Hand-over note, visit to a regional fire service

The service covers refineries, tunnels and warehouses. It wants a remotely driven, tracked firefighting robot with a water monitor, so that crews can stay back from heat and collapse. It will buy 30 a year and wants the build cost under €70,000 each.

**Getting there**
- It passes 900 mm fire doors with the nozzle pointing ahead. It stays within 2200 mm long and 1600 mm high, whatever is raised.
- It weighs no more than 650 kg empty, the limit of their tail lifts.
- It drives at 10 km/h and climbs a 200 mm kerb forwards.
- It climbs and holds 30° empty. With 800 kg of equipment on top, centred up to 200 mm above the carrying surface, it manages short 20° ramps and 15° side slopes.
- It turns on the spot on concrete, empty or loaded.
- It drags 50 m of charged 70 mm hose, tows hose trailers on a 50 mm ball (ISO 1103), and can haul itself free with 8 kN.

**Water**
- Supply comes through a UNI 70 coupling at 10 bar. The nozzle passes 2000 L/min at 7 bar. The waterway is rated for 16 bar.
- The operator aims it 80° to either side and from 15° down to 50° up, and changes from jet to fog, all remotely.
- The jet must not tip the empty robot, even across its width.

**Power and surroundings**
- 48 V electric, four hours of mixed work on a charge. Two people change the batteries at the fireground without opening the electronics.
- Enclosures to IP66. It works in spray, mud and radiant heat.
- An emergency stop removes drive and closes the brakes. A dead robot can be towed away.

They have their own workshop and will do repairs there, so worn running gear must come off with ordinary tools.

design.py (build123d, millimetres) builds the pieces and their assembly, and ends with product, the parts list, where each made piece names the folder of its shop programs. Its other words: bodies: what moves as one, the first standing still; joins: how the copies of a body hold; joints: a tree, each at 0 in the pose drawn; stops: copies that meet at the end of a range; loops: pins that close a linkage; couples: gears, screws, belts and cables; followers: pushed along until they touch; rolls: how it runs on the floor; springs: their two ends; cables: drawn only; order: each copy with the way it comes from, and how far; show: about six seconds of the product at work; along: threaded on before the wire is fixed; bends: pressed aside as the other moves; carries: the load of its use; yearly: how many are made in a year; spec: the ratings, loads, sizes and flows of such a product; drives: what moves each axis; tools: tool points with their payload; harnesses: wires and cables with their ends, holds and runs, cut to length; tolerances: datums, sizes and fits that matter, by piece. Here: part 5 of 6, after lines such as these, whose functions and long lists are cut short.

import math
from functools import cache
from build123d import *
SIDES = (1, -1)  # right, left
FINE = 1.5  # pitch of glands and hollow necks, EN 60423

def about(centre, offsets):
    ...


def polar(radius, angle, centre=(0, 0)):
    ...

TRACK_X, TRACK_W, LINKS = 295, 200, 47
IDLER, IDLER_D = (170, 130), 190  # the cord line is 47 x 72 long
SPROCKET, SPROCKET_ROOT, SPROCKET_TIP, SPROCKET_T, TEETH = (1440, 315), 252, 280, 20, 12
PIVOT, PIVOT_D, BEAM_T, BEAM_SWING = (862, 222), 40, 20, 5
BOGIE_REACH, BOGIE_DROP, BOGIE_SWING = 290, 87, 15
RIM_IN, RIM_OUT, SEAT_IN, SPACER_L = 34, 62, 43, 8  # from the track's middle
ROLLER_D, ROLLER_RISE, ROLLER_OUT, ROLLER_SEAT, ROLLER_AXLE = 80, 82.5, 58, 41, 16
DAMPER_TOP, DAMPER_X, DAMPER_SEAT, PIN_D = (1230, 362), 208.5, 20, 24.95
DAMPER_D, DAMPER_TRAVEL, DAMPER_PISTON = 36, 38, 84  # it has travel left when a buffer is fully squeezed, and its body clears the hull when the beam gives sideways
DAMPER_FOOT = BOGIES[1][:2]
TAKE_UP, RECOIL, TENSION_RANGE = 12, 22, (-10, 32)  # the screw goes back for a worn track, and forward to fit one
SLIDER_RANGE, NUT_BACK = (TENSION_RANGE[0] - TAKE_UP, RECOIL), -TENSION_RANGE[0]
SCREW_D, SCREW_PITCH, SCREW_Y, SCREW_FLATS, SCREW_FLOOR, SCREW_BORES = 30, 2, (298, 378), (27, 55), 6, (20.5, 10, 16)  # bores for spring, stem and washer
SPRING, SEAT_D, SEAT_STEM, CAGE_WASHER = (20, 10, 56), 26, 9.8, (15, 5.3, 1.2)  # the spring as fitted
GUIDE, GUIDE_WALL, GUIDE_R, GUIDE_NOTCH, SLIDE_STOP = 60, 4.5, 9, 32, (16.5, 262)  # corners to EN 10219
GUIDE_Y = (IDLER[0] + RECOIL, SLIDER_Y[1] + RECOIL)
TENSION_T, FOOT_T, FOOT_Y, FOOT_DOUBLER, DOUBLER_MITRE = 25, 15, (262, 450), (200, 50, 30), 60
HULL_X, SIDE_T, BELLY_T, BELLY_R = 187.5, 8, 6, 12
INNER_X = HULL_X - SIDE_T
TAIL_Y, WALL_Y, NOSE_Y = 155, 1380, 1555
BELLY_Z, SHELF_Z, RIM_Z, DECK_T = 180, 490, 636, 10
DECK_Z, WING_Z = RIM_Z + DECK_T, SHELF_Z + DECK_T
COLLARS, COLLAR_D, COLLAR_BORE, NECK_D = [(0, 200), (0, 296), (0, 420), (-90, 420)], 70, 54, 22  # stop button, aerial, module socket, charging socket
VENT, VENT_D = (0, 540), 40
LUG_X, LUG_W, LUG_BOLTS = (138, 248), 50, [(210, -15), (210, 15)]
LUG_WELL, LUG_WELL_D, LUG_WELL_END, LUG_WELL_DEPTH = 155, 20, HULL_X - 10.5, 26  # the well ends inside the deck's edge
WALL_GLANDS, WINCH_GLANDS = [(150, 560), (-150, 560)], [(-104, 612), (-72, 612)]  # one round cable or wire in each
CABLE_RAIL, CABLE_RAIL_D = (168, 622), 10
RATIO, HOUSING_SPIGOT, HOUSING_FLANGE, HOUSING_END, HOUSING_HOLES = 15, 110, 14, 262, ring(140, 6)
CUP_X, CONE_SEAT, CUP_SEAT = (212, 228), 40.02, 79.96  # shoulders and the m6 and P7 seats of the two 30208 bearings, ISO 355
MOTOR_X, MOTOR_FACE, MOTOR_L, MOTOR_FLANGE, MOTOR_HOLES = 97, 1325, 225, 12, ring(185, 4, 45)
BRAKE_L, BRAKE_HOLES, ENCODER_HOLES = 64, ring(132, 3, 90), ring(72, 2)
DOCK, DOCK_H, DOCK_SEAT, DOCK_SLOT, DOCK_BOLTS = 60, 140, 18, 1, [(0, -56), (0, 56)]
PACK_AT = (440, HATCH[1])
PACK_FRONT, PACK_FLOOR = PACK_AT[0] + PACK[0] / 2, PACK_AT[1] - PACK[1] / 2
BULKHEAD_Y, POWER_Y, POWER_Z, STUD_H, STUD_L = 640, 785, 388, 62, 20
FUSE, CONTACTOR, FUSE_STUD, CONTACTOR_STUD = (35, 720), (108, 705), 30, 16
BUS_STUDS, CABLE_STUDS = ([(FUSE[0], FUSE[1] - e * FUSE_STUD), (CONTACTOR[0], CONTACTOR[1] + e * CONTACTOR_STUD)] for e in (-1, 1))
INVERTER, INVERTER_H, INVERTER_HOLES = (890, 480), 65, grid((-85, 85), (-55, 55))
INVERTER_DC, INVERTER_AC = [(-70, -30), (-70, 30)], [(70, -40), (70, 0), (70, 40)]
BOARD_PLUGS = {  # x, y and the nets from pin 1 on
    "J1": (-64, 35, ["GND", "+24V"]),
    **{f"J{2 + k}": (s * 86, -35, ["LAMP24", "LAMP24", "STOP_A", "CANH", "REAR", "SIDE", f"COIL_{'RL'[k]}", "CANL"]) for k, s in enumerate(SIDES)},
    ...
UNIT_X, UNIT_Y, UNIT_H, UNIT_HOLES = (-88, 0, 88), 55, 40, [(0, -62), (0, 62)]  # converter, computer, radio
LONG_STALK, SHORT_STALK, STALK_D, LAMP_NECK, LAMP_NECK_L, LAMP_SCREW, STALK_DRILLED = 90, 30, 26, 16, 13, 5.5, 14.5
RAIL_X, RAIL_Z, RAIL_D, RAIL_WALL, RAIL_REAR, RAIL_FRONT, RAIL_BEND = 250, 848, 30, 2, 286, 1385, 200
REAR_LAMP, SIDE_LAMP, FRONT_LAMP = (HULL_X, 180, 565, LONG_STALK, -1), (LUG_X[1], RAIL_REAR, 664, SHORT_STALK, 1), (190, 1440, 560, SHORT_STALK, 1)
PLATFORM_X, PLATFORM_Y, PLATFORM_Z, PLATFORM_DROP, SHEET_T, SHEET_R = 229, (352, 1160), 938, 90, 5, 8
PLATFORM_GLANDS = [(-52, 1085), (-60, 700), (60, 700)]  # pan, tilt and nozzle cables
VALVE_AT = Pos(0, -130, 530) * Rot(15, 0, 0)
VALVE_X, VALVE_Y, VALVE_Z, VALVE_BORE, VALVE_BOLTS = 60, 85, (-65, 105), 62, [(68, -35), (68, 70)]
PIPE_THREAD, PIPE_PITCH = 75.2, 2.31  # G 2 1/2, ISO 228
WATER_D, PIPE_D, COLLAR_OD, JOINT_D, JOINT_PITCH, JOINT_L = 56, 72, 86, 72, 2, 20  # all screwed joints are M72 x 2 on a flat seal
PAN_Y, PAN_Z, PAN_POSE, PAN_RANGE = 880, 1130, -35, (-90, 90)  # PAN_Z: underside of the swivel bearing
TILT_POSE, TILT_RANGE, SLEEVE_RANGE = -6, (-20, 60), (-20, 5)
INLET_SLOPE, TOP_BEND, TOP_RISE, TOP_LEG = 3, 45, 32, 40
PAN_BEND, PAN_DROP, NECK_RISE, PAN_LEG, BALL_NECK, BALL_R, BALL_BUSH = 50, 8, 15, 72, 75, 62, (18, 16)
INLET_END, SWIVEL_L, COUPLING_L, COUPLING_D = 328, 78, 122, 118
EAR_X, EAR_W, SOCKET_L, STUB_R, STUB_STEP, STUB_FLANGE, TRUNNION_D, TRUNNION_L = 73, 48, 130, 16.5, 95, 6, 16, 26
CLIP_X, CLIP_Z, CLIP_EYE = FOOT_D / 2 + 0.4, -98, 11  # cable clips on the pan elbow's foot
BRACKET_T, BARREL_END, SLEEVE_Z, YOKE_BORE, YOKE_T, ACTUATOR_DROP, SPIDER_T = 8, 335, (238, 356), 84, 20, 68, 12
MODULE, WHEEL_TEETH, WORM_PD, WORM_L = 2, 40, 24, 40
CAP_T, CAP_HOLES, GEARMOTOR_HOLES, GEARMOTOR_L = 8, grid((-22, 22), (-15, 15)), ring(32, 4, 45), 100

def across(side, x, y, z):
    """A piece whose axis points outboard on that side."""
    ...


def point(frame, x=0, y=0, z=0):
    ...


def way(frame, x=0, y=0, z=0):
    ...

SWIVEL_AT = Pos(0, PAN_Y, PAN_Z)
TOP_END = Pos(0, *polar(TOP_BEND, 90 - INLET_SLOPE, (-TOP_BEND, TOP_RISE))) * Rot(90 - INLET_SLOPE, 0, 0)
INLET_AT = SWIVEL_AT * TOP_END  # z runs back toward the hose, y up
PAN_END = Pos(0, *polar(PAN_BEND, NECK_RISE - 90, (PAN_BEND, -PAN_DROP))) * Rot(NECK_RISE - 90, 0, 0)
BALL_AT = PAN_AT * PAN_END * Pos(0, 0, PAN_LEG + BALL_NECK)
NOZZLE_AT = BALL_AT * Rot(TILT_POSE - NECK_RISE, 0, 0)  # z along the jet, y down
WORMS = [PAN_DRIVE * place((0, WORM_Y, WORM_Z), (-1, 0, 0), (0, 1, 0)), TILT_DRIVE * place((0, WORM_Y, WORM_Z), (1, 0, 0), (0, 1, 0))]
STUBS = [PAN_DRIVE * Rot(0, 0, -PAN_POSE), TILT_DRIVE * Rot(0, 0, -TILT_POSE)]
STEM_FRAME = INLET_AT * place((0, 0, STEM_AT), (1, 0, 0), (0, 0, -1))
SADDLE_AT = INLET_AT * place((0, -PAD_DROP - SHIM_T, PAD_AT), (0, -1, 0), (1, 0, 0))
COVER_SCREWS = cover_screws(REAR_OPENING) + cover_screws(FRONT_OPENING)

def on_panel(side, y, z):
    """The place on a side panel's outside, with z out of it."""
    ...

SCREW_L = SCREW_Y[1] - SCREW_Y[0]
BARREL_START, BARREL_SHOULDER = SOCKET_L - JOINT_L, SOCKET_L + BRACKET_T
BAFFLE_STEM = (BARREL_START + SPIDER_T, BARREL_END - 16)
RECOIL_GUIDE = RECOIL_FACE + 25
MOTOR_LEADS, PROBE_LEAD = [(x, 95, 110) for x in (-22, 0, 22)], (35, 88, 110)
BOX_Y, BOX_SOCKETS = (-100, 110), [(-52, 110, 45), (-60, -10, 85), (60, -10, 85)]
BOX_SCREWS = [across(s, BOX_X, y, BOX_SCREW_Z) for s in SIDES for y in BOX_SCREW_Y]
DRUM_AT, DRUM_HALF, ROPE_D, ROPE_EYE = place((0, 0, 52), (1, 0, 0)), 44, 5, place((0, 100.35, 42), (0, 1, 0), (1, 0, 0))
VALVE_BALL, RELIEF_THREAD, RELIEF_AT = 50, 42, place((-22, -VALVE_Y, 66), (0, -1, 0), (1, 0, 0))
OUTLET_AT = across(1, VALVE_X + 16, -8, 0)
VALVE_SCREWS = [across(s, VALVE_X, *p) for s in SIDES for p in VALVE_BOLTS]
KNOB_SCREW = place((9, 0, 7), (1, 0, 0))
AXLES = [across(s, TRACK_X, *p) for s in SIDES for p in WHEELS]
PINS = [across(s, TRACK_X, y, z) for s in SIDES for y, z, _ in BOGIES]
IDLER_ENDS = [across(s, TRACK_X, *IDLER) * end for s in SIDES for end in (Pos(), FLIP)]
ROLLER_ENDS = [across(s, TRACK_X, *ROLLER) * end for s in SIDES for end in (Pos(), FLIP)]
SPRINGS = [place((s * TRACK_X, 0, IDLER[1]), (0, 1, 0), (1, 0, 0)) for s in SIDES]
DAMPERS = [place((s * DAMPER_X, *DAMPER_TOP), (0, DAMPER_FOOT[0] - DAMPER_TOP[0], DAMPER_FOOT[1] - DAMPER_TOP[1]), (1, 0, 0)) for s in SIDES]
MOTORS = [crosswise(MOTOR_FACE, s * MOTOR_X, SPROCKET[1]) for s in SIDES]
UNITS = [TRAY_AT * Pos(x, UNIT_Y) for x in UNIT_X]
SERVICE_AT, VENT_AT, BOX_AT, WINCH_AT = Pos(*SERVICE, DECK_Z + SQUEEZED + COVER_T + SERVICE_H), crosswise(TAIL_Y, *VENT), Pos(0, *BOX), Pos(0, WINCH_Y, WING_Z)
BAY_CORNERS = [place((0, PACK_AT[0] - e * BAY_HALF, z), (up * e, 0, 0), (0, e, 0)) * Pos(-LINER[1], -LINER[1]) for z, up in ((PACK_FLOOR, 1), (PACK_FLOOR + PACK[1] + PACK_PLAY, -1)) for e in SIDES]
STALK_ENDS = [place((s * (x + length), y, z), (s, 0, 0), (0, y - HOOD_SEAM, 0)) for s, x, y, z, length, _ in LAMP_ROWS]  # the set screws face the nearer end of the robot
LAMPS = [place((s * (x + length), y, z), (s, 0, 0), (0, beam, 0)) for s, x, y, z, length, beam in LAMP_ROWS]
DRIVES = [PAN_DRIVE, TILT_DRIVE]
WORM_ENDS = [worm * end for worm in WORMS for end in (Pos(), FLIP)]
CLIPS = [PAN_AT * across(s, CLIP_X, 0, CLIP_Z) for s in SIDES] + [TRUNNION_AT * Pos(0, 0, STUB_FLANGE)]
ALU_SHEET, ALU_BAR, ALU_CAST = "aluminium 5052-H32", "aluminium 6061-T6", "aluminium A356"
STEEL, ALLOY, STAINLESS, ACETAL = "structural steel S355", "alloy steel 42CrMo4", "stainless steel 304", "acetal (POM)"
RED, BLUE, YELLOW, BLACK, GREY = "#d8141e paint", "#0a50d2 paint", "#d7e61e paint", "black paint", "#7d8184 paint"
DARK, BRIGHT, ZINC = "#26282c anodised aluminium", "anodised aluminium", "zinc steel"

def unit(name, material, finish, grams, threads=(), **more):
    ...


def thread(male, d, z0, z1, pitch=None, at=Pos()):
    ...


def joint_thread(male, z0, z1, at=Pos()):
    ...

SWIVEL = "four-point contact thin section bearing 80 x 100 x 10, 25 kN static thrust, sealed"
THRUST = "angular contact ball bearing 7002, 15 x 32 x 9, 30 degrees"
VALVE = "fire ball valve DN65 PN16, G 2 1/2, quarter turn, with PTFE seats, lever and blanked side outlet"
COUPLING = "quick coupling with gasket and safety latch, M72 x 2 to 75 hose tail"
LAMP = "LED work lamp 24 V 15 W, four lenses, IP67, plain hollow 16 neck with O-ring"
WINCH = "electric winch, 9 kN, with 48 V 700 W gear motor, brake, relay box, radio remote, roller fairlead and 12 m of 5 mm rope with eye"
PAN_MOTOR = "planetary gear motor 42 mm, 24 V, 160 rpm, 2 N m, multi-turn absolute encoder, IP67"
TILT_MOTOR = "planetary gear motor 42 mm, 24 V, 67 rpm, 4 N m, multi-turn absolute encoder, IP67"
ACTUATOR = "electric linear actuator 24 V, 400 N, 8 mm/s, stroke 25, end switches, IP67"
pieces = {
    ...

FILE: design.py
    "Stop button": unit("emergency stop button 22 mm, 40 mm head, twist release, 2 NC, IP67", "PA6 V0", "#a00f14 plastic", 45, [thread(True, NECK_D, 0, -10, FINE)]),
    "Aerial": unit("low dome aerial 124, M22 neck, IP67, with its coaxial lead", "ASA", "black plastic", 380, [thread(True, NECK_D, 0, -16, FINE)]),
    "Module box": unit("monitor control box 24 V, three motor drivers limited to 3, 3 and 1 A, CAN, IP67", STAINLESS, "stainless steel", 2600, [thread(False, 6, 0, -12, at=at) for at in BOX_SCREWS]),
    "Module socket": unit("panel socket M17, 4 poles, 14 A, M22 neck, IP67", "brass C360", "nickel", 45, [thread(True, NECK_D, 0, -16, FINE)]),
    "Charging socket": unit("charging socket 60 V 20 A, 4 poles, with screw cap, M22 neck, IP67", "PA6 V0", "black plastic", 35, [thread(True, NECK_D, 0, -16, FINE)]),
    "Hull vent": unit("membrane vent M40 x 1.5, IP67, bursts open at 0.1 bar", "PA6 V0", "black plastic", 40, [thread(True, VENT_D, 0, -14, FINE)]),
    "Vent nut": unit("lock nut M40 x 1.5", "brass C360", "brass", 24, [thread(False, VENT_D, 0, 5, FINE)]),
    "Guide liner": unit("nylon wear angle 30 x 30 x 2", "PA6", "white plastic", 23),
    "Hatch pin": unit("hardened dowel pin 8 m6 x 20, ISO 8734", "stainless steel 420", "ground steel", 8),
    "Work lamp": unit(LAMP, "aluminium A380", BLACK, 520),
    "Lamp lens": unit(LAMP, "PC", "#aab0b8 plastic", 18),
    "Camera": unit("day and night driving camera, PoE, 4 W, IP67, M22 neck", ALU_BAR, BLACK, 480, [thread(True, NECK_D, 0, -16, FINE)]),
    "Main switch": unit("flush key switch 22 mm, 60 V 2 A, IP67", STAINLESS, "stainless steel", 50, [thread(True, NECK_D, 0, -16, FINE)]),
    **{name: unit("lock nut M22 x 1.5", "brass C360", "brass", 10, [thread(False, NECK_D, 0, 5, FINE)]) for name in ("Camera nut", "Switch nut")},
    "Winch": unit(WINCH, STEEL, BLACK, 5700),
    "Winch drum": unit(WINCH, STEEL, ZINC, 1200),
    "Rope eye": unit(WINCH, STEEL, ZINC, 100),
    "Winch fuse": unit("stud-mounted fuse holder with slow 30 A 58 V fuse, M8", "PBT-GF30 V0 and tinned copper", "black plastic", 45),
    "Cable gland": unit("nickel-plated gland M12 x 1.5, IP68, closed on its cable", "brass C360", "nickel", 14, [thread(True, 12, 0, -7, FINE)]),
    "Winch gland": unit("nickel-plated gland M12 x 1.5, IP68, closed on its wire", "brass C360", "nickel", 14, [thread(True, 12, 0, -7, FINE)]),
    "Cable clip": unit("rubber-lined cable clip 6 mm, M5 stud", STAINLESS, "stainless steel", 8, [thread(True, 5, 0, -8)]),
    "Tow ball": unit("tow ball 50, ISO 1103, M20 shank", ALLOY, "chrome", 750, [thread(True, 20, 0, -28)]),
    "Valve body": unit(VALVE, ALU_CAST, RED, 6000, [*(thread(False, 10, 0, -18, at=at) for at in VALVE_SCREWS), thread(False, RELIEF_THREAD, 0, -15, FINE, RELIEF_AT), thread(False, 60, 0, -12, 2, OUTLET_AT),
                                                    thread(False, PIPE_THREAD, VALVE_Z[1], VALVE_Z[1] - 20, PIPE_PITCH), thread(False, PIPE_THREAD, VALVE_Z[0], VALVE_Z[0] + 20, PIPE_PITCH)]),
    "Valve lever": unit(VALVE, ALU_BAR, BRIGHT, 1000),
    "Side outlet": unit("outlet nipple M60 x 2", ALU_BAR, BRIGHT, 200, [thread(True, 60, 0, -11, 2)]),
    "Relief valve": unit("pressure relief valve PN16, set to 11 bar, M42 x 1.5", ALU_BAR, DARK, 600, [thread(True, RELIEF_THREAD, 0, -14, FINE)]),  # keeps the jet's reaction under the 1.6 kN that would tip the robot only if about 3 bar is lost ahead of the nozzle; 11 bar at the nozzle gives 1.96 kN, hence the side legs to come
    "Inlet elbow": unit("inlet elbow G 2 1/2 with UNI 70 fire hose coupling", "brass CC754S", "#b09a62 brass", 4600, [thread(True, PIPE_THREAD, VALVE_Z[0], VALVE_Z[0] + 18, PIPE_PITCH)]),
    "Hose tail": unit("hose tail G 2 1/2 to 75", ALU_BAR, BRIGHT, 1200, [thread(True, PIPE_THREAD, VALVE_Z[1], VALVE_Z[1] - 18, PIPE_PITCH)]),
    "Hose coupling": unit(COUPLING, "brass CW617N", "#b09a62 brass", 4800, [joint_thread(True, 0, -JOINT_L)]),
    "Coupling latch": unit(COUPLING, ALU_CAST, YELLOW, 130),
    "Hose": unit("wire-reinforced hose 75 x 96, 16 bar, 0.9 m", "rubber EPDM", "#403e3e rubber", 3400),
    "Hose band": unit("bolt hose clamp 92 to 97", STAINLESS, "stainless steel", 130),
    **{name: unit("large washer M6, 6.4 x 18 x 1.6, ISO 7093", STAINLESS, "stainless steel", 3) for name in ("Handle washer", "Roller washer")},
    "Handle spring": unit("disc spring 18 x 6.2 x 0.8, free height 1.3, 600 N as fitted", "stainless spring steel 301", "stainless steel", 1.4),
    "Handle dowel": unit("hardened dowel pin 8 m6 x 36, ISO 8734", "stainless steel 420", "ground steel", 14),
    "Swivel bearing outer": unit(SWIVEL, "stainless steel 420", "ground steel", 80),
    "Swivel bearing inner": unit(SWIVEL, "stainless steel 420", "ground steel", 72),
    "Worm bearing outer": unit(THRUST, "bearing steel 100Cr6", "ground steel", 20),
    "Worm bearing inner": unit(THRUST, "bearing steel 100Cr6", "ground steel", 10),
    "Worm wheel": unit("throated worm wheel, module 2, 40 teeth, right hand, 80 N m at 100 rpm, supplied with its bores and keyway", "aluminium bronze", "bronze", 680),
    "End dowel": unit("hardened dowel pin 10 m6 x 28, ISO 8734", "stainless steel 420", "ground steel", 17),
    "Stub seal": unit("rotary shaft seal 20 x 26 x 4, nbr", "rubber NBR", "black rubber", 2),
    "Worm seal": unit("rotary shaft seal 15 x 24 x 7, type A, nbr", "rubber NBR", "black rubber", 4),
    "Dog screw": unit("set screw M8 x 12 with dog point, ISO 4028", STAINLESS, "stainless steel", 3, [thread(True, 8, 8, 0)]),
    "Saddle washer": unit("heavy washer M10, 10.5 x 28 x 4, DIN 6340", STAINLESS, "stainless steel", 17),
    "Saddle shim": unit("aluminium-filled epoxy chocking resin", "epoxy resin", "#8c8f92 plastic", 10),
    "Swivel circlip": unit("plain circlip without lugs for an 80 mm shaft, 2.5 thick", "stainless spring steel 301", "stainless steel", 27, flexible=True),
    **{name: unit(kind, "steel and zinc", BLACK, 620, [thread(False, 4, 0, 9, at=Pos(*p)) for p in GEARMOTOR_HOLES]) for name, kind in (("Pan motor", PAN_MOTOR), ("Tilt motor", TILT_MOTOR))},
    "Pan motor shaft": unit(PAN_MOTOR, "steel C45", "steel", 16),
    "Tilt motor shaft": unit(TILT_MOTOR, "steel C45", "steel", 16),
    "Hand knob": unit("star knob 44, M8 steel hub with M4 cross thread", "PA6-GF30", "black plastic", 36, [thread(False, 8, 0, 18), thread(False, 4, 0, -5, at=KNOB_SCREW)]),
    "Actuator body": unit(ACTUATOR, ALU_BAR, DARK, 170, [thread(True, 8, SOCKET_L, BARREL_SHOULDER)]),
    "Actuator rod": unit(ACTUATOR, STAINLESS, "stainless steel", 42, [thread(True, 5, SLEEVE_Z[0] + 10, SLEEVE_Z[0] + YOKE_T + 8)]),
}
planned_threads = {
    "Inlet adaptor": [joint_thread(True, -4, -JOINT_L), joint_thread(False, SWIVEL_L, SWIVEL_L - JOINT_L)],
    "Inlet body": [joint_thread(True, TOP_LEG - 4, TOP_LEG - JOINT_L), joint_thread(False, INLET_END, INLET_END - JOINT_L)],
    "Top elbow": [joint_thread(False, TOP_LEG, TOP_LEG - JOINT_L, TOP_END)],
    "Pan elbow": [joint_thread(False, PAN_LEG, PAN_LEG - JOINT_L, PAN_END)],
    "Swivel ball": [joint_thread(True, -BALL_NECK - 4, -BALL_NECK - JOINT_L)],
    "Tilt socket": [joint_thread(False, SOCKET_L, BARREL_START)],
    "Nozzle barrel": [joint_thread(True, SOCKET_L - 4, BARREL_START)],
    "Tension plate": [thread(False, SCREW_D, 0, TENSION_T, SCREW_PITCH, Pos(TRACK_X, IDLER[1]))],
    "Tension screw": [thread(True, SCREW_D, 0, SCREW_L, SCREW_PITCH)],
    "Nozzle spider": [thread(False, 10, 0, SPIDER_T)],
    "Baffle stem": [thread(True, 10, z + 2.5 * e, z + 14 * e) for z, e in zip(BAFFLE_STEM, (-1, 1))],
    "Nozzle baffle": [thread(False, 10, BAFFLE_STEM[1], BARREL_END + 9)],
    "Long stalk": [thread(True, LAMP_NECK, -2.5, -10, FINE)],
    "Short stalk": [thread(True, LAMP_NECK, -2.5, -10, FINE)],
    "Hull side": [thread(False, LAMP_NECK, 0, SIDE_T, FINE, Pos(*REAR_LAMP[1:3]))],
    "Deck lug": [thread(False, LAMP_NECK, 0, -15, FINE, across(1, LUG_X[1], 0, SIDE_LAMP[2] - DECK_Z))],
    "Lamp bracket": [thread(False, LAMP_NECK, 0, DECK_T, FINE)],
}
for name, threads in planned_threads.items():
    pieces[name]["threads"] = threads


def of(names, k=0, each=1):
    """The copies of these pieces in the k-th group, where a group has so many of each."""
    return [f"{name}-{k * each + i + 1}" for name in names.split(", ") for i in range(each)]


def put(parts, direction=None, travel=60, **more):
    return {"put": parts, **({"from": tuple(direction), "travel": travel} if direction else {}), **more}


def group(name, steps):
    return {"group": name, "steps": steps}


def hinge(name, on, at, axis=(1, 0, 0), span=None, **more):
    return {"name": name, "type": "hinge", "on": on, "moves": name, "at": at, "axis": axis, **({"range": span} if span else {}), **more}


def slide(name, on, at, axis, span):
    return {"name": name, "type": "slide", "on": on, "moves": name, "at": at, "axis": axis, "range": span}


def joined(kind, first, others):
    return [[first, other, kind] for other in others]


RIGHT, AHEAD, UP = Vector(1, 0, 0), Vector(0, 1, 0), Vector(0, 0, 1)
HANDS = list(enumerate(zip(SIDES, ("right", "left"))))
bodies, joints, stops, loops, couples, followers, springs, drives, bends = {"hull": ["Belly-1"]}, [], [], [], [], [], [], [], []

# The hull is TIG welded, then coated
joins = [
    *joined("weld", "Belly-1", of("Nose shelf, Deck frame, Bulkhead, Tail doubler") + of("Hull side, Cable rail, Floor rib, Drive seat, Foot doubler, Nose lug", 0, 2)),
    *joined("weld", "Front wall-1", of("Nose shelf, Deck frame") + of("Cable rail", 0, 2)),
    *joined("weld", "Battery stop-1", of("Battery guide", 0, 2)),
    *joined("weld", "Deck frame-1", of("Deck lug", 0, 2) + of("Deck collar", 0, len(COLLARS))),
    *joined("weld", "Nose shelf-1", of("Lamp bracket, Nose lug", 0, 2)),
]
order = [put(of("Belly")), put(of("Tail doubler"), AHEAD), put(of("Bulkhead") + of("Floor rib, Drive seat, Foot doubler", 0, 2), UP, 500), put(["Hull side-1"], RIGHT), put(["Hull side-2"], -RIGHT), put(of("Battery guide", 0, 2), RIGHT, 400),
         put(of("Battery stop"), UP, 320), put(of("Battery guide", 1, 2), RIGHT, 400), put(of("Front wall"), UP, 160), put(of("Cable rail", 0, 2), AHEAD, 1300), put(of("Nose shelf"), AHEAD), put(of("Deck frame"), UP),
         put(of("Deck lug, Lamp bracket", 0, 2) + of("Deck collar", 0, len(COLLARS)) + of("Hood post", 0, 6), UP), put(of("Nose lug", 0, 2), AHEAD)]
for k, (s, hand) in HANDS:
    joins += joined("weld", f"Hull side-{k + 1}", of("Nose shelf, Front wall, Deck frame, Bulkhead, Tail doubler") + of("Battery guide", 0, 4) + of("Floor rib", 0, 2) + of("Outrigger", k, 2)
                    + of("Damper boss, Foot doubler, Panel rib", k) + of("Hood post", 1 - k, 3))
    order += [put(of("Outrigger", k, 2) + of("Damper boss, Panel rib", k), RIGHT * s)]

# Drives: motor, brake, encoder and reducer are joined on the bench; the shaft goes in from outside in its bearings
for k, (s, hand) in HANDS:
    out, n = RIGHT * s, k + 1
    bodies[f"{hand} sprocket"] = of("Drive shaft, Reducer output, Shaft nut, Drive key, Sprocket hub, Sprocket, Drive dog, Shaft cap, Shaft screw", k) + of("Taper cone, Hub bush", k, 2) + of("Sprocket bolt, Drive screw", k, 4)
    bodies[f"{hand} rotor"] = of("Motor rotor, Reducer input, Brake disc", k)
    joints += [hinge(f"{hand} sprocket", "hull", (s * CUP_X[1], *SPROCKET), (-1, 0, 0)), hinge(f"{hand} rotor", "hull", point(MOTORS[k]), (0, 1, 0))]
    couples += [{"follows": f"{hand} rotor", "drive": f"{hand} sprocket", "ratio": s * RATIO, "between": of("Reducer input, Reducer output", k), "unit": True}]
    drives += [{"joint": f"{hand} sprocket", "by": of("Motor stator, Motor rotor", k), "rated": 260, "peak": 570, "speed": 1400, "brake": True}]
    joins += joined("press", f"Bearing housing-{n}", of("Taper cup", k, 2) + of("Shaft seal", k)) + joined("press", f"Drive shaft-{n}", of("Taper cone", k, 2)) + joined("press", f"Sprocket hub-{n}", of("Hub bush", k, 2))
    order += [
        group(f"{hand} drive", [put(of("Reducer case, Reducer output, Reducer input", k)), put(of("Motor stator, Motor rotor", k), -AHEAD), put(of("Motor screw", k, 4), -AHEAD),
                                put(of("Brake body, Brake disc", k), -AHEAD, 100), put(of("Brake screw", k, 3), -AHEAD, 90), put(of("Encoder", k), -AHEAD), put(of("Encoder screw", k, 2), -AHEAD)]),
        put([f"@{hand} drive"], path=[(-s * 12, 0, 0), (0, -150, 0), (0, -40, 185), (-s * 32, 0, 0), (0, 0, 400)]),
        group(f"{hand} shaft", [put(of("Bearing housing", k)), put(of("Housing seal", k), -out), put(of("Taper cup, Taper cone", 2 * k + 1), out), put(of("Shaft seal", k), out), put(of("Drive shaft", k), out, 220),
                                put(of("Taper cup, Taper cone", 2 * k), -out, 170), put(of("Shaft nut", k), -out, 150), put(of("Drive key", k), AHEAD)]),
        put([f"@{hand} shaft"], out, 150), put(of("Housing screw", k, 6), out),
        group(f"{hand} hub", [put(of("Sprocket hub", k)), put(of("Hub bush", 2 * k), out), put(of("Hub bush", 2 * k + 1), -out), put(of("Sprocket", k), out), put(of("Sprocket bolt", k, 4), out)]),
        put([f"@{hand} hub"], out, 90), put(of("Drive dog", k), out), put(of("Drive screw", k, 4) + of("Shaft cap", k), out), put(of("Shaft screw", k), out),
        group(f"{hand} boss", [put(of("Axle boss", k)), put(of("Boss seal", k), -out), put(of("Axle seal", k), out)]), put([f"@{hand} boss"], out), put(of("Boss screw", k, 4), out),
    ]
order += [put(of("Cross axle"), RIGHT, 650), *(put(of("Set screw", k), path=[(0, 0, 30), (-s * 60, 0, 0), (0, 0, 420)]) for k, (s, _) in HANDS)]

turns = lambda travel: 360 * travel / SCREW_PITCH
for k, (s, hand) in HANDS:
    out, n, beam = RIGHT * s, k + 1, f"{hand} beam"
    on_track = lambda joint, wheel: {"follows": joint, "drive": f"{hand} sprocket", "between": [wheel, f"Sprocket-{n}"], "belt": f"Track-{n}"}
    on_thread = lambda joint, on, span, pair: hinge(joint, on, point(SPRINGS[k], z=GUIDE_Y[1]), (0, 1, 0), [turns(end) for end in span], holds_by=of(pair, k)) | {"type": "screw", "pitch": SCREW_PITCH}
    adjuster = [put(of("Tension screw", k)), put(of("Tension spring", k), -AHEAD, 80), put(of("Spring seat", k), -AHEAD, 90), put(of("Cage washer", k), AHEAD), put(of("Cage screw", k), AHEAD), put(of("Tension nut", k), AHEAD)]
    tensioner = [put(of("Tension foot", k)), put(of("Tension plate", k), out), put(of("Tension guide", k), -AHEAD), group(f"{hand} adjuster", adjuster), put([f"@{hand} adjuster"], AHEAD)]
    idler = [put(of("Tension slider", k)), put(of("Idler axle", k), out, 110), put(of("Idler set screw", k), -AHEAD), put(of("Recoil spring, Recoil rod", k), AHEAD, 130)]
    idler_wheels = []
    bodies[f"{hand} tensioner"] = of("Tension slider, Recoil rod, Slider screw, Idler axle, Idler set screw", k) + of("Idler bearing inner", k, 4) + of("Axle spacer, Axle cap, Axle screw", 8 + k, 2)
    bodies |= {f"{hand} adjuster": of("Tension screw", k), f"{hand} lock nut": of("Tension nut", k), f"{hand} take-up": of("Spring seat, Cage washer, Cage screw", k), f"{hand} recoil": of("Recoil spring", k)}
    joints += [slide(f"{hand} tensioner", "hull", point(SPRINGS[k], z=SLIDE_STOP[1]), (0, 1, 0), SLIDER_RANGE), slide(f"{hand} recoil", f"{hand} tensioner", point(SPRINGS[k], z=RECOIL_GUIDE), (0, -1, 0), (0, RECOIL)),
               on_thread(f"{hand} adjuster", "hull", TENSION_RANGE, "Tension screw, Tension nut") | {"after": {f"{hand} lock nut": turns(NUT_BACK), f"{hand} take-up": TAKE_UP}},  # with the track slack, the seat stands out of the screw
               on_thread(f"{hand} lock nut", f"{hand} adjuster", (0, SCREW_Y[1] - GUIDE_Y[1] - TENSION_T), "Tension nut, Tension plate") | {"comes_out": True},
               slide(f"{hand} take-up", f"{hand} adjuster", point(SPRINGS[k], z=SCREW_Y[0] + SPRING[2]), (0, -1, 0), (0, TAKE_UP))]
    followers += [{"joint": f"{hand} tensioner", "between": of("Recoil spring, Spring seat", k), "toward": 1}]  # the track's tension keeps it on the seat
    stops += [{"joint": f"{hand} {joint}", "at": end, "between": of(pair, k)} for joint, ends, pairs in (("tensioner", SLIDER_RANGE, ("Slider screw, Tension guide", "Tension slider, Tension plate")),
                                                                                                     ("recoil", (0, RECOIL), ("Recoil spring, Recoil rod", "Recoil spring, Tension slider")),
                                                                                                     ("take-up", (0, TAKE_UP), ("Spring seat, Tension screw", "Cage washer, Tension screw"))) for end, pair in zip(ends, pairs)]
    stops += [{"joint": f"{hand} adjuster", "at": turns(-NUT_BACK), "between": of("Tension nut, Tension plate", k)}]
    springs += [{"copy": f"Tension spring-{n}", "from": [f"{hand} take-up", point(SPRINGS[k], z=SCREW_Y[0])], "to": [f"{hand} adjuster", point(SPRINGS[k], z=SCREW_Y[0] + SPRING[2])]}]
    joins += joined("weld", f"Tension plate-{n}", of("Tension foot, Tension guide", k)) + [[*of("Idler axle, Tension slider", k), "press"]]
    joins += [join for pin in of("Foot dowel", k, 2) for join in joined("press", pin, of("Tension foot, Hull side, Foot doubler", k))]
    for i, name, side in ((2 * k, f"{hand} outer idler", out), (2 * k + 1, f"{hand} inner idler", -out)):
        bodies[name] = of("Idler wheel, Idler cap", i) + of("Idler bearing outer", i, 2) + of("Idler screw", i, 5)
        joints += [hinge(name, f"{hand} tensioner", point(IDLER_ENDS[i], z=RIM_IN + 19), (-1, 0, 0))]
        couples += [on_track(name, f"Idler wheel-{i + 1}")]
        bends += [[f"Track-{n}", f"Idler wheel-{i + 1}"]]
        joins += joined("press", f"Idler wheel-{i + 1}", of("Idler bearing outer", i, 2))
        idler_wheels += [[group(name, [put(of("Idler wheel", i)), put(of("Idler bearing inner, Idler bearing outer", 2 * i), -side), put(of("Axle spacer", 16 + i), side), put(of("Idler bearing inner, Idler bearing outer", 2 * i + 1), side)]),
                          put([f"@{name}"], side), put(of("Axle cap", 16 + i), side), put(of("Axle screw", 16 + i), side), put(of("Idler cap", i), side), put(of("Idler screw", i, 5), side)]]
    tail = [group(f"{hand} guide", tensioner), put([f"@{hand} guide"], -AHEAD, 260), put(of("Foot bolt", k, 4), out, 50), put(of("Foot dowel", k, 2), out, 45),
            group(f"{hand} idler", idler + idler_wheels[1]), put([f"@{hand} idler"], -AHEAD, 150), put(of("Slider screw", k), UP, 30)]

    bodies[beam] = of("Beam, Beam boss, Bogie pin, Damper pin", k) + of("Beam bush, Bogie boss, Cross pin", k, 2) + of("Bogie seal, Pin seal", k, 4) + of("Axle cap, Axle screw", 22 + k)
    joints += [hinge(beam, "hull", (s * TRACK_X, *PIVOT), span=(-BEAM_SWING, BEAM_SWING), holds_by=of("Damper body, Damper rod", k))]
    stops += [{"joint": beam, "at": e * BEAM_SWING, "between": [f"Beam-{n}", stop]} for e, stop in zip((-1, 1), of("Bump stop", k, 2))]
    joins += joined("weld", f"Beam-{n}", of("Beam boss", k) + of("Bogie boss", k, 2)) + joined("press", f"Beam boss-{n}", of("Beam bush", k, 2))
    steps = [put(of("Beam", k)), put(of("Beam boss", k) + of("Bogie boss", k, 2), -out, 100), put(of("Beam bush", 2 * k), out), put(of("Beam bush", 2 * k + 1), -out),
             put(of("Bogie pin, Damper pin", k), -out, 130), put(of("Cross pin", k, 2), UP), put(of("Stop pin", k, 2), out, 100)]
    for b, bogie, pin in ((2 * k, f"{hand} rear bogie", f"Bogie pin-{n}"), (2 * k + 1, f"{hand} front bogie", f"Damper pin-{n}")):
        joins += joined("press", f"Cross pin-{b + 1}", [f"Bogie boss-{b + 1}", pin]) + joined("press", pin, of("Bogie seal", b, 2))
        steps += [put(of(name, 2 * b + j), side) for name in ("Bogie seal", "Pin seal") for j, side in enumerate((out, -out))]
        bodies[bogie] = of("Bogie plate, Bogie bush, Wheel axle", b, 2) + of("Stop pin", b) + of("Wheel bearing inner, Axle spacer, Axle cap, Axle screw", b, 4)
        joints += [hinge(bogie, beam, point(PINS[b]), span=(-BOGIE_SWING, BOGIE_SWING), holds_by="load")]
        stops += [{"joint": bogie, "at": e * BOGIE_SWING, "between": [f"Stop pin-{b + 1}", f"Beam-{n}"]} for e in SIDES]
        for w in (2 * b, 2 * b + 1):
            wheel = f"{hand} wheel {w % 4 + 1}"
            bodies[wheel] = of("Road wheel", w) + of("Wheel bearing outer", w, 2)
            joints += [hinge(wheel, bogie, point(AXLES[w]), (-1, 0, 0))]
            couples += [on_track(wheel, f"Road wheel-{w + 1}")]
            bends += [[f"Track-{n}", f"Road wheel-{w + 1}"]]
            joins += joined("press", f"Road wheel-{w + 1}", of("Wheel bearing outer", w, 2))
            ends = [put(of(names, 2 * w + j), side) for names in ("Wheel bearing inner, Wheel bearing outer", "Axle spacer") for j, side in enumerate((out, -out))]
            steps += [group(wheel, [put(of("Road wheel", w)), ends[0], put(of("Wheel axle", w), -out, 150), *ends[1:]]), put([f"@{wheel}"], -UP, 100)]
        for j, side in enumerate((out, -out)):
            joins += [[*of("Bogie bush, Bogie plate", 2 * b + j), "press"]]
            steps += [group(f"{bogie} plate {j + 1}", [put(of("Bogie plate", 2 * b + j)), put(of("Bogie bush", 2 * b + j), -side)]), put([f"@{bogie} plate {j + 1}"], side),
                      *(put(of(name, 4 * b + j) + of(name, 4 * b + 2 + j), side) for name in ("Axle cap", "Axle screw"))]
    steps += [put(of("Damper body, Damper rod", k), -out), put(of("Axle cap", 22 + k), -out), put(of("Axle screw", 22 + k), -out)]

    bodies |= {f"{hand} damper": of("Damper body", k), f"{hand} damper rod": of("Damper rod", k)}
    joints += [hinge(f"{hand} damper", "hull", point(DAMPERS[k])), slide(f"{hand} damper rod", f"{hand} damper", point(DAMPERS[k], z=120), way(DAMPERS[k], z=1), (-DAMPER_TRAVEL, DAMPER_TRAVEL))]
    loops += [{"between": [f"{hand} damper rod", beam], "at": (s * DAMPER_X, *DAMPER_FOOT), "axis": (1, 0, 0)}]
    link = [put(of("Roller link", k)), put(of("Roller axle", k), out, 90)]
    joins += [[*of("Roller axle, Roller link", k), "weld"]]
    for i, name, side in ((2 * k, f"{hand} outer roller", out), (2 * k + 1, f"{hand} inner roller", -out)):
        bodies[name] = of("Top roller, Roller bearing outer", i)
        joints += [hinge(name, "hull", point(ROLLER_ENDS[i], z=ROLLER_SEAT + 5), (-1, 0, 0))]
        couples += [on_track(name, f"Top roller-{i + 1}")]
        joins += [[*of("Top roller, Roller bearing outer", i), "press"]]
        link += [group(name, [put(of("Top roller", i)), put(of("Roller bearing inner, Roller bearing outer", i), side)]), put([f"@{name}"], side), put(of("Roller washer", i), side), put(of("Roller screw", i), side)]
    order += [put(of("Bump stop", k, 2), -UP, 30), group(beam, steps), put([f"@{beam}"], out, 220), put(of("Axle cap", 20 + k), out), put(of("Axle screw", 20 + k), out), *tail,
              group(f"{hand} link", link), put([f"@{hand} link"], UP, 100), put(of("Link screw", k, 2), out),
              put(of("Track", k), in_place="wound"), *idler_wheels[0],  # the endless belt is slid on from the side with the screw backed right off, before the outer idler wheel
              put(of("Guard bar", k), out), put(of("Bar screw", k), out),
              group(f"{hand} guard", [put(of(f"{hand.title()} guard")), put(of("Wear strip", k), -out), put(of("Guard bolt", k, 3), out)]), put([f"@{hand} guard"], out, 150),
              put(of("Guard strap", k), out), put(of("Strap bolt", k, 2), out), put(of("Guard screw", k, 4), UP, 20)]

# Electrics, covers and hood
order += [put(of("Camera, Main switch"), AHEAD), put(of("Camera nut, Switch nut"), path=[(0, -300, 0), (0, 0, 260)]), put(of("Cable gland, Winch gland", 0, 2), AHEAD, 20), put(of("Winch, Winch drum, Rope eye"), UP, 160),
          put(of("Winch screw", 0, 4), UP, 140), put(of("Hull vent"), -AHEAD), put(of("Vent nut"), path=[(0, 30, 0), (60, 0, -60), (0, 200, 0), (400, 0, 0)]),
          put(of("Pack dock", 0, 2), path=[(0, -50, 0), (0, 0, 300)]), put(of("Dock screw", 0, 2), RIGHT, 240), put(of("Dock nut", 0, 2), -RIGHT, 200)]
for k, (s, hand) in HANDS:
    out, to_shelf, to_wall = RIGHT * s, [(0, 0, 90), (-s * 5, -10, 0), (0, 0, 260)], [(-s * 80, 0, 0), (0, 35, 0), (0, 0, 300)]
    order += [put(of("Main fuse, Contactor", k), path=to_shelf), put(of("Shelf screw", k, 4), UP, 300), put(of("Bus bar", k), path=to_shelf),
              put(of("Motor controller", k), path=to_wall), put(of("Tray ledge", k), path=to_wall[::2]), put(of("Controller screw", k, 4) + of("Ledge screw", k, 2), out, 25),
              put(of("Stud nut", k, 4), UP, 260), put(of("Controller nut", k, 5), path=to_wall), put(of("Hatch pin", k, 2) + of("Hatch insert", k, 6), out, 30)]
    joins += joined("press", f"Hull side-{k + 1}", of("Hatch pin", k, 2))
    for j, corner in enumerate(BAY_CORNERS):
        order += [put(of("Guide liner", 4 * k + j), path=[way(corner, 10, 10), (s * 420, 0, 0)])]
        joins += [[f"Guide liner-{4 * k + j + 1}", f"Battery guide-{j + 1}", "glue"]]
bodies["winch"] = of("Winch drum")
joints += [hinge("winch", "hull", point(WINCH_AT * DRUM_AT))]
drives += [{"joint": "winch", "by": of("Winch, Winch drum"), "rated": 200, "peak": 200, "speed": 110, "brake": True}]  # 9 kN on the first layer
joins += [[*of("Service collar, Front cover"), "weld"]]
order += [
    put(of("Winch fuse"), UP, 260), put(["Stud nut-9"], UP, 260), put(of("Tray mount", 0, 4), UP, 220),
    group("tray", [put(of("Tray")), put(of("Board post", 0, 6) + of("Converter, Computer, Radio"), UP), put(of("Unit screw", 0, 6), UP), put(of("Control board"), UP), put(of("Board screw", 0, 6), UP)]),
    put(["@tray"], UP, 220), put(of("Tray screw", 0, 4), UP),
    put(of("Stop button, Aerial, Module socket, Charging socket"), UP),  # screwed in first, and wired through the open deck and hatches
    put(of("Rear gasket, Front gasket"), UP), put(of("Gasket stop", 0, 12 + len(COVER_SCREWS))[12:], UP), put(of("Rear cover"), UP),
    group("deck cover", [put(of("Front cover")), put(of("Service collar"), UP)]), put(["@deck cover"], UP), put(of("Cover screw", 0, len(COVER_SCREWS)), UP),
    put(of("Tow plate"), -AHEAD), put(of("Tow plate screw", 0, 4), -AHEAD), put(of("Rear hood"), UP, 450), put(of("Lug spacer", 0, 4), UP), put(of("Reflector", 0, 2), -AHEAD),
]
for k, (s, hand) in HANDS:
    order += [put(of("Long stalk, Short stalk", k) + of("Short stalk", 2 + k), RIGHT * s, 110)]
    for j in range(k, len(LAMPS), 2):
        order += [put(of("Work lamp, Lamp lens", j), RIGHT * s), put(of("Lamp screw", j), way(STALK_ENDS[j], x=1), 20)]
order += [
    put(of("Front hood"), UP, 250), put(of("Hood washer", 0, 6), UP), put(of("Hood screw", 0, 6), UP), put(of("Service gasket"), UP), put(of("Service lid"), UP), put(of("Service screw", 0, 6), UP),
    group("rails", [put(of("Rear foot", 0, 2)), put(of("Rail post", 0, 2), UP), put(of("Rear rail, Lower rail"), -AHEAD), put(of("Side rail", 0, 2), AHEAD), put(of("Front foot", 0, 2), -UP),
                    put(of("Platform tab", 0, 4), UP), put(of("Post plug", 0, 2), UP)]),
    put(["@rails"], UP, 300), put(of("Lug screw", 0, 4), path=[(0, 0, 30), (0, -250, 0)]), put(of("Wing screw", 0, 4), UP, 60),
]
joins += joined("glue", "Rear hood-1", of("Reflector", 0, 2))
for k, (s, hand) in HANDS:
    joins += [*joined("weld", f"Rail post-{k + 1}", of("Rear rail, Lower rail") + of("Side rail, Rear foot", k)),
              *joined("weld", f"Side rail-{k + 1}", of("Front foot", k) + of("Platform tab", k, 2))]

# Water module. The threads of the elbows' joints are timed to their dog holes within 15 degrees: each is turned onto its seal until the dog screw enters. The order shows only the way in
BACK, JET, EAR, NECK = (Vector(v) for v in (way(INLET_AT, z=1), way(NOZZLE_AT, z=1), way(NOZZLE_AT, x=1), way(BALL_AT, z=1)))
FLOW = Vector(way(VALVE_AT, z=1))


def gear_lid(k, axis):
    inward = Vector(way(DRIVES[k], z=1))
    return group(f"{axis} cover", [put(of(f"{axis} lid")), put(of("Case bush", 2 * k), inward), put(of("Stub seal", k), -inward)])


def worm_drive(k, axis):
    """The case with its worm, bearings, motor and hand knob, built on the bench."""
    motor, lid = Vector(way(WORMS[k], z=1)), Vector(way(DRIVES[k], z=-1))
    return group(f"{axis} drive", [
        put(of(f"{axis} case")), put(of("Case bush", 2 * k + 1), lid), group(f"{axis} wheel", [put(of("Worm wheel", k)), put(of("End dowel", k), -lid)]), put([f"@{axis} wheel"], lid),
        put(of("Worm", k), motor, 150, lead=math.pi * MODULE, at=point(WORMS[k])),
        put(of("Worm bearing inner, Worm bearing outer", 2 * k), motor), put(of("Worm bearing inner, Worm bearing outer", 2 * k + 1), -motor),
        put(of("Cap gasket", 2 * k), motor), put(of("Cap gasket", 2 * k + 1), -motor),
        group(f"{axis} motor", [put(of(f"{axis} motor, {axis} motor shaft")), put(of("Motor cap", k), -motor), put(of("Gearmotor screw", k, 4), -motor)]), put([f"@{axis} motor"], motor),
        put(of("Cap screw", 2 * k, 4), motor), put(of("Worm cap", k), -motor), put(of("Cap screw", 2 * k + 1, 4), -motor), put(of("Worm seal", k), -motor), put(of("Hand knob", k), -motor),
        put(of("Knob screw", k), way(WORM_ENDS[2 * k + 1], x=1), 20)])


order += [
    put(of("Bracket spacer", 0, 4) + of("Tow block"), -AHEAD, 130), put(of("Tow screw", 0, 2), -AHEAD, 170), put(of("Tow ball"), UP, 30),
    group("bracket", [put(of("Valve bracket")), put(of("Valve plate"), FLOW)]), put(["@bracket"], -AHEAD), put(of("Bracket screw", 0, 4), -AHEAD, 150),
    put(of("Valve body, Valve lever"), way(VALVE_AT, y=-1), 200), put(of("Valve screw", 0, 2) + of("Side outlet"), RIGHT, 25), put(of("Valve screw", 1, 2), -RIGHT, 25),
    put(of("Relief valve"), way(VALVE_AT, y=-1)), put(of("Inlet elbow"), -FLOW, 30), put(of("Hose tail"), FLOW),

    group("monitor", [
        put(of("Pan elbow")), put(of("Swivel ring"), UP), put(of("Swivel bearing inner, Swivel bearing outer"), UP), put(of("Swivel circlip"), UP), put(of("Swivel seal"), UP),
        put(of("Top elbow"), UP), put(of("Ring screw", 0, 4), -UP, 16),
        group("shut-off", [put(of("Inlet body")), put(of("Valve stem"), RIGHT, 140), put(["Stem seal-1"], RIGHT), put(["Stem seal-2"], -RIGHT),
                           *(put([name], BACK, 200) for name in ("Valve disc-1", "Disc seal-1", "Valve disc-2")), put(of("Disc screw", 0, 2), BACK, 200), put(["Joint seal-2"], BACK), put(of("Inlet adaptor"), BACK)]),
        put(["Joint seal-1"], BACK), put(["@shut-off"], BACK), put(["Dog screw-1"], RIGHT),
        *(put(of(name, k), RIGHT * s) for name in ("Handle dowel", "Handle hub", "Handle arm") for k, (s, _) in HANDS), put(of("Handle grip"), UP),
        *(put(of(name, k, each), RIGHT * s) for name, each in (("Handle washer", 2), ("Handle spring", 1), ("Handle screw", 2)) for k, (s, _) in HANDS),
        put(["Joint seal-4"], NECK), put(of("Swivel ball"), NECK), put(["Dog screw-2"], EAR), put(["Ball bush-1"], EAR), put(["Ball bush-2"], -EAR),
        group("socket", [put(of("Tilt socket")), put(of("Ball seal"), -JET)]), put(["@socket"], JET, 100),
        put(of("Trunnion"), EAR), put(of("Stub screw", 2, 3), EAR), put(["Drive stub-2"], -EAR), put(of("Stub screw", 1, 3) + of("Stub dowel", 1, 2), -EAR),
        put(["Drive stub-1"], -UP), put(of("Stub screw", 0, 3) + of("Stub dowel", 0, 2), -UP),
        put(["Cable clip-1", "Cable clip-3"], EAR), put(["Cable clip-2"], -EAR), gear_lid(1, "Tilt"), put(["@Tilt cover"], -EAR), put(of("Mount screw", 0, 2) + ["Lid gasket-2"], -EAR),
        put(["Stub key-2"], way(STUBS[1], x=1), 20), worm_drive(1, "Tilt"), put(["@Tilt drive"], -EAR), put(of("Tilt case screw", 0, 4), -EAR),
        gear_lid(0, "Pan"), put(["@Pan cover"], -UP), put(["Lid gasket-1"], -UP), put(["Stub key-1"], way(STUBS[0], x=1), 20), worm_drive(0, "Pan"), put(["@Pan drive"], -UP),
        group("nozzle", [put(of("Nozzle barrel")), put(of("Nozzle spider"), -JET), put(of("Baffle stem"), JET, 250), put(of("Nozzle baffle"), JET), put(of("Sleeve seal"), JET), put(of("Actuator bracket"), -JET)]),
        put(["Joint seal-5"], JET), put(["@nozzle"], JET), put(of("Actuator body, Actuator rod"), JET),
        group("sleeve", [put(of("Nozzle sleeve")), put(of("Sleeve yoke"), -JET), put(of("Yoke screw"), way(NOZZLE_AT, y=-1))]), put(["@sleeve"], JET, 120), put(of("Actuator nut"), JET),
        group("platform", [put(of("Platform")), put(of("Platform rib, Box hanger", 0, 2), -UP), put(of("Pedestal"), UP), put(of("Saddle"), UP), put(of("Cable gland", 0, 5)[2:], -UP)]), put(["@platform"], -UP, 200),
        put(of("Pan case screw", 0, 4), -UP, 70), put(of("Saddle shim"), in_place="poured"), put(of("Saddle washer", 0, 2), path=[way(SADDLE_AT, z=35), (0, 150, 0)]), put(of("Saddle screw", 0, 2), way(SADDLE_AT, z=1), 35),
        put(of("Module box"), -UP, 100), *(put(of("Box screw", k, 2), RIGHT * s, 30) for k, (s, _) in HANDS)]),
    put(["@monitor"], UP, 260),
    *(put(of("Platform screw", k, 2), RIGHT * s, 30) for k, (s, _) in HANDS),
    *(put(of("Platform nut", 2 * k + j), path=[(-s * 30, 0, 0), (0, end * 160, 0)]) for k, (s, _) in HANDS for j, end in enumerate((-1, 1))),
    put(["Joint seal-3"], BACK), put(of("Hose coupling, Coupling latch"), BACK),
    put(of("Hose"), FLOW, 100), put(of("Hose band", 0, 5), along="Hose-1"),  # the bands are slid on first, then the hose is bent and pushed onto each tail in turn
]
bodies |= {
    "pan": of("Pan elbow, Swivel bearing inner, Swivel circlip, Swivel seal, Swivel ball, Drive stub, Stub key, Worm wheel, End dowel, Tilt lid, Tilt case, Tilt motor") + ["Joint seal-4"] + of("Ball bush, Mount screw, Cable clip, Stub dowel", 0, 2)
    + of("Stub screw", 0, 3) + of("Tilt case screw", 0, 4) + of("Motor cap, Worm cap, Lid gasket, Stub seal, Worm seal, Dog screw", 1) + of("Case bush, Worm bearing outer, Cap gasket", 1, 2) + of("Gearmotor screw", 1, 4) + of("Cap screw", 1, 8),
    "tilt": of("Tilt socket, Ball seal, Trunnion, Nozzle barrel, Nozzle spider, Baffle stem, Nozzle baffle, Sleeve seal, Actuator bracket, Actuator body") + ["Joint seal-5", "Cable clip-3"] + of("Drive stub, Stub key, Worm wheel, End dowel", 1) + of("Stub screw", 0, 9)[3:] + of("Stub dowel", 1, 2),
    "sleeve": of("Nozzle sleeve, Sleeve yoke, Yoke screw, Actuator rod, Actuator nut"),
    "shut-off": of("Valve stem, Disc seal, Handle grip") + of("Valve disc, Disc screw, Handle arm, Handle spring", 0, 2) + of("Handle washer, Handle screw", 0, 4),
    "valve": of("Valve lever"),
}
joints += [
    hinge("pan", "hull", point(SWIVEL_AT, z=5), (0, 0, 1), [a - PAN_POSE for a in PAN_RANGE]),
    hinge("tilt", "pan", point(BALL_AT), tuple(EAR), [a - TILT_POSE for a in TILT_RANGE]),
    slide("sleeve", "tilt", point(NOZZLE_AT, z=SLEEVE_Z[0]), tuple(JET), SLEEVE_RANGE),
    hinge("shut-off", "hull", point(STEM_FRAME), span=(0, 90), holds_by=of("Handle arm, Handle hub")),
    hinge("valve", "hull", point(VALVE_AT), way(VALVE_AT, y=-1), (0, 90), holds_by=of("Valve body, Valve lever")),
]
stops += [{"joint": "shut-off", "at": a, "between": of("Handle arm, Handle dowel")} for a in (0, 90)]
for k, (axis, carrier, ratio, rated, speed) in enumerate((("pan", "hull", WHEEL_TEETH, 36, 24), ("tilt", "pan", -WHEEL_TEETH, 72, 10))):
    name = axis.title()
    bodies[f"{axis} worm"] = of("Worm, Hand knob, Knob screw", k) + of("Worm bearing inner", k, 2) + of(f"{name} motor shaft")
    joints += [hinge(f"{axis} worm", carrier, point(WORMS[k]), way(WORMS[k], z=1))]
    couples += [{"follows": f"{axis} worm", "drive": axis, "ratio": ratio, "between": of("Worm, Worm wheel", k)}]
    drives += [{"joint": axis, "by": of(f"{name} motor, {name} motor shaft"), "rated": rated, "peak": 1.5 * rated, "speed": speed}]
    joins += [*joined("press", f"Worm-{k + 1}", of("Worm bearing inner", k, 2)), [f"{name} lid-1", f"Case bush-{2 * k + 1}", "press"], [f"{name} case-1", f"Case bush-{2 * k + 2}", "press"],
              [f"{name} lid-1", f"Stub seal-{k + 1}", "press"], [*of("Worm cap, Worm seal", k), "press"], [*of("Worm wheel, End dowel", k), "press"]]
    joins += [join for pin in of("Stub dowel", k, 2) for join in joined("press", pin, [f"Drive stub-{k + 1}", ("Pan elbow-1", "Tilt socket-1")[k]])]
drives += [{"joint": "sleeve", "by": of("Actuator body, Actuator rod"), "rated": 400, "peak": 400, "speed": 8}]
joins += joined("weld", "Platform-1", of("Platform rib, Box hanger", 0, 2)) + joined("weld", "Pedestal-1", of("Platform, Saddle")) + joined("weld", "Valve bracket-1", of("Valve plate"))
joins += [*joined("press", "Swivel ball-1", of("Ball bush", 0, 2)), *joined("press", "Inlet body-1", of("Handle dowel", 0, 2)), [*of("Sleeve yoke, Nozzle sleeve"), "press"],
          *([*of(pair, k), "press"] for pair in ("Post plug, Rail post", "Handle dowel, Handle hub") for k in (0, 1)), *joined("clamp", "Hose-1", of("Hose band", 0, 5)),
          *joined("press", "Hose-1", of("Hose tail, Hose coupling"))]  # the tails are barbed

# The packs go in last, the way they are changed in the field
for k, (s, hand) in HANDS:
    out = RIGHT * s
    joins += [[*of("Hatch handle, Battery hatch", k), "weld"], [*of("Hatch gasket, Battery hatch", k), "glue"], *joined("glue", f"Battery hatch-{k + 1}", of("Gasket stop", k, 6)),
              *joined("glue", f"Plate pad-{k + 1}", of("Side panel, Number plate", k))]
    order += [put(of("Battery pack", k), out, 420),
              group(f"{hand} hatch", [put(of("Battery hatch", k)), put(of("Hatch handle", k), out), put(of("Hatch gasket", k), -out), put(of("Gasket stop", k, 6), -out)]),
              put([f"@{hand} hatch"], out, 240), put(of("Hatch knob", k, 6), path=[(s * 20, 0, 0), (0, 0, -6), (s * 200, 0, 0)]),
              group(f"{hand} panel", [put(of("Side panel", k)), put(of("Plate pad", k), out), put(of("Number plate", k), out)]),
              put([f"@{hand} panel"], out, 150), put(of("Panel screw", k, 4), way(on_panel(s, 0, 0), z=1), 20)]

# 48 V traction, a side: pack, dock, 200 A fuse, bus bar, contactor, motor controller (115 A, 200 A peak), three phases to the motor; all 50 mm2 silicone.
# 48 V winch, 21 A: from behind the left contactor through a slow 30 A fuse on its stud, and back to a tail on the left dock's power minus; 6 mm2, a gland for each wire.
# 48 V auxiliary: a 15 A outlet of each pack feeds one of the converter's two inputs, so that either pack alone keeps the controls on.
# 48 V precharge: a 2 A outlet of each pack feeds its controller, which fills its capacitors once it is enabled; the board closes the contactor when CAN reports them full.
# Charging, 2 x 15 A: from the socket on the deck to each pack's inlet.
# The main switch enables the converter; without 24 V, or with the stop button pressed, tracks, winch and monitor have no power and the brakes are closed.
# 24 V, 16 A: converter to J1 of the control board, which fuses five rails:
#   LAMP24 5 A: rear and side lamps on the looms (J2, J3), front lamps (J8, J9); a MOSFET a pair.
#   BRAKE24 5 A: the brakes (J6, J7), behind the relay that stop channel B holds; a MOSFET each, which either stop channel turns off. A 48 V suppressor empties each coil, so the brakes close in about 60 ms.
#   STOP24 2 A: the stop button (J10). Its channel A feeds the contactor coils (J2, J3) and the controllers' enable (J4, J5).
#   PC24 3 A: the computer (J12), which feeds camera and radio by PoE.
#   MODULE24 10 A, behind two 12 A relays in series, one on each stop channel: 1.5 mm2 to the deck socket (J11) and the module box, whose drivers run pan, tilt and sleeve: 4.5 A rated, 7 A with all three stalled.
# CAN runs from the board to the computer, the module box and each controller, and on from there to its pack. Each encoder, and the temperature probe in each stator, has its own cable to its controller.

TIE_PITCH = 140
COLOURS = ["brown", "white", "blue", "black", "grey", "pink"]
TRACTION, TWIN, QUAD, DATA_PAIRS = "50 mm2 silicone", "2x0.75 silicone cable", "4x0.5 cable", "4x0.5 screened twisted cable"
MODULE_AMPS = 7
CAN_PINS = (2, 4, 3, 5)  # supply, high, ground and low on an M12 plug, CiA 303
SERVO = [("M+", 2), ("M-", 2), ("5V", 0.1), ("GND", 0.1), ("DATA_A", 0.1), ("DATA_B", 0.1)]


def terminal(on, by, at, out, **more):
    return {"on": on, "by": by, "at": tuple(at), "out": tuple(out), **more}


def board_end(ref):
    return {"board": "Control board-1", "ref": ref, "keyed": "numbered sleeve"}


def ring_lug(on, at, out, stud):
    return terminal(on, "ring M8", at, out, row=tuple(stud))


def under_rail(side, y):
    return {"tie": f"Cable rail-{SIDES.index(side) + 1}", "at": (side * CABLE_RAIL[0], y, CABLE_RAIL[1] - 12), "along": (0, 1, 0)}


def beside_rail(side, y, gap, drop=0):
    return {**under_rail(side, y), "at": (side * (CABLE_RAIL[0] - gap), y, CABLE_RAIL[1] - drop)}


def held_by(name, at, along):
    return {"by": name, "at": at, "along": tuple(along)}


def cable(kind, first, second, nets, pins=(), far_pins=(), **more):
    """nets are (name, amps); the pins count from 1 unless they are given."""
    count = range(1, len(nets) + 1)
    return {"kind": kind, "from": first, "to": second, "cores": [[net, str(a), str(b), colour, amps] for (net, amps), a, b, colour in zip(nets, pins or count, far_pins or count, COLOURS)], **more}


def from_board(kind, ref, second, amps, pins=(), far_pins=()):
    nets = BOARD_PLUGS[ref][2]
    pins = pins or range(1, len(nets) + 1)
    return cable(kind, ref, second, [(nets[p - 1], 0.1 if "CAN" in nets[p - 1] else amps) for p in pins], pins, far_pins)


def harness(name, ends, runs, holds={}, after="Stop button-1", **conductors):
    return {"name": name, "after": after, "ends": ends, "holds": holds, "runs": runs, **conductors}


def traction_cable(k, name, net, colour, first, second, length):
    """Its lugs go on before that side's stud nuts."""
    return harness(f"{('Right', 'Left')[k]} {name}", {"a": first, "b": second}, [["a", length, "b"]], after=f"Ledge screw-{2 * k + 2}", wires=[[f"{net}_{'RL'[k]}", "a.1", "b.1", f"{TRACTION} {colour}", 115]])


def dock_lead(k, x, rise=0):
    return terminal(f"Pack dock-{k + 1}", "lead", (SIDES[k] * x, PACK_FRONT - DOCK_SLOT, PACK_AT[1] + rise), AHEAD)


def lamp_end(k):
    return terminal(f"Work lamp-{k + 1}", "Micro-Fit 2x1", point(LAMPS[k], z=-LAMP_NECK_L), way(LAMPS[k], z=-1), keyed="each reaches only its own stalk")


harnesses = []
for k, (s, hand) in HANDS:
    n, side, tag, controller = k + 1, hand.title(), "RL"[k], f"Motor controller-{k + 1}"
    at = lambda x, y, z: (s * x, y, z)
    stud = lambda spot, out: ring_lug(controller, at(INNER_X - INVERTER_H, *about(INVERTER, [spot])[0]), out, -RIGHT * s)
    socket = lambda by, y, z, out: terminal(controller, by, at(152, INVERTER[0] + y, INVERTER[1] + z), out, keyed="pin or socket insert")
    fuse, contactor = (ring_lug(f"{name}-{n}", at(*spot, POWER_Z + STUD_H), AHEAD * e, UP) for name, spot, e in zip(("Main fuse", "Contactor"), CABLE_STUDS, (-1, 1)))
    loom, drive, brake, lamp = (f"J{j + k}" for j in (2, 4, 6, 8))
    harnesses += [
        traction_cable(k, "pack plus", "PACK", "red", dock_lead(k, 30), fuse, 70),
        traction_cable(k, "pack minus", "MINUS", "black", dock_lead(k, 50), stud(INVERTER_DC[1], -AHEAD), 220),
        traction_cable(k, "switched plus", "PLUS", "red", contactor, stud(INVERTER_DC[0], -AHEAD), 80),
        *(traction_cable(k, f"phase {phase}", phase, "orange", terminal(f"Motor stator-{n}", "lead", point(MOTORS[k], -s * x, y, z), -AHEAD), stud(spot, (0, *polar(1, -slope))), length)
          for phase, (x, y, z), spot, slope, length in zip("UVW", MOTOR_LEADS, INVERTER_AC, (20, 35, 45), (260, 270, 290))),
        harness(f"{side} encoder", {"a": socket("M12 8", 0, -65, -UP), "b": terminal(f"Encoder-{n}", "M12 8", point(MOTORS[k], z=MOTOR_L + BRAKE_L + 26), -AHEAD)}, [["a", 135, "b"]], after="Controller nut-10",
                cables=[cable("4x0.25 screened twisted cable", "a", "b", [(f"{net}_{tag}", 0.1) for net in ("5V", "0V", "SIN", "COS")])]),
        harness(f"{side} motor probe", {"a": terminal(f"Motor stator-{n}", "lead", point(MOTORS[k], s * PROBE_LEAD[0], *PROBE_LEAD[1:]), -AHEAD), "b": socket("M8 3", 95, -48, AHEAD)},
                [["a", 215, at(148, 1100, 412), "b"]], after="Controller nut-10", cables=[cable("2x0.25 screened twisted cable", "a", "b", [(f"{net}_{tag}", 0.1) for net in ("TEMP", "TEMP0")], far_pins=(1, 3))]),
        harness(f"{side} pack CAN", {"a": dock_lead(k, 52, 56), "b": socket("M12 5", -95, 48, -AHEAD)}, [["a", 185, "b"]],
                cables=[cable(DATA_PAIRS, "a", "b", [(f"PRECHARGE_{tag}", 1), (f"MINUS_{tag}", 1), ("CANH", 0.1), ("CANL", 0.1)], far_pins=(2, 3, 4, 5))]),
        harness(f"{side} drive control", {drive: board_end(drive), "b": socket("M12 5", 95, 48, AHEAD)}, [[drive, 195, at(62, 1098, 540), at(120, 1078, 555), "b"]],
                cables=[from_board(DATA_PAIRS, drive, "b", 0.1, far_pins=CAN_PINS)]),
        harness(f"{side} brake", {brake: board_end(brake), "b": terminal(f"Brake body-{n}", "lead", at(45, 1055, 367), at(-1, 0, 1))}, [[brake, 225, at(24, 1075, 525), at(24, 1052, 480), at(26, 1054, 400), "b"]],
                cables=[from_board(TWIN, brake, "b", 1.7)]),
        harness(f"{side} loom", {loom: board_end(loom), "rear": lamp_end(k), "side": lamp_end(2 + k), "coil": terminal(f"Contactor-{n}", "lead", at(CONTACTOR[0] + 24, CONTACTOR[1] - 12, POWER_Z + STUD_H - 10), UP)},
                [[loom, 220, "t5", 143, "t4", 143, "t3", 143, "t2", 143, "t1", 395, at(165, 260, 606), at(130, 205, 590), at(160, *REAR_LAMP[1:3]), at(220, *REAR_LAMP[1:3]), "rear"],
                 ["t1", 275, at(156, 305, 614), at(LUG_WELL, RAIL_REAR, 640), at(180, *SIDE_LAMP[1:3]), at(230, *SIDE_LAMP[1:3]), "side"], ["t4", 285, at(166, 735, 585), at(150, 695, 510), "coil"]],
                {f"t{i + 1}": under_rail(s, y) for i, y in enumerate(range(420, 981, TIE_PITCH))},
                cables=[from_board(TWIN, loom, "rear", 0.7, (1, 5)), from_board(TWIN, loom, "side", 0.7, (2, 6)), from_board(TWIN, loom, "coil", 0.1, (3, 7))]),
        harness(f"{side} front lamp", {lamp: {**board_end(lamp), "fitted_in_place": True}, "b": lamp_end(4 + k)}, [[lamp, 280, at(105, 1180, 535), at(148, 1250, 555), "g", 112, at(148, 1430, 560), at(178, *FRONT_LAMP[1:3]), "b"]],
                {"g": held_by(f"Cable gland-{n}", (WALL_GLANDS[k][0], WALL_Y + 6, WALL_GLANDS[k][1]), AHEAD)}, cables=[from_board(TWIN, lamp, "b", 0.7)]),
    ]

on_unit = lambda k, by, x, y, **more: terminal(of("Converter, Computer, Radio")[k], by, point(UNITS[k], x, y, UNIT_H), UP, row=(1, 0, 0), **more)
on_box = lambda k, by, out: terminal("Module box-1", by, point(BOX_AT, *BOX_SOCKETS[k]), out, fitted_in_place=True, keyed=f"{COLOURS[k]} ring")
platform_gland = lambda k: held_by(f"Cable gland-{3 + k}", (*PLATFORM_GLANDS[k], PLATFORM_Z - SHEET_T - 6), UP)
clip = lambda k: held_by(f"Cable clip-{k + 1}", point(CLIPS[k], z=CLIP_EYE), way(CLIPS[k], x=1))
outlets = lambda kind, unit, plus, amps: [cable(kind, f"{unit} {k}", unit, [(f"{net}_{'RL'[k]}", amps) for net in (plus, "MINUS")], far_pins=(2 * k + 1, 2 * k + 2)) for k in (0, 1)]
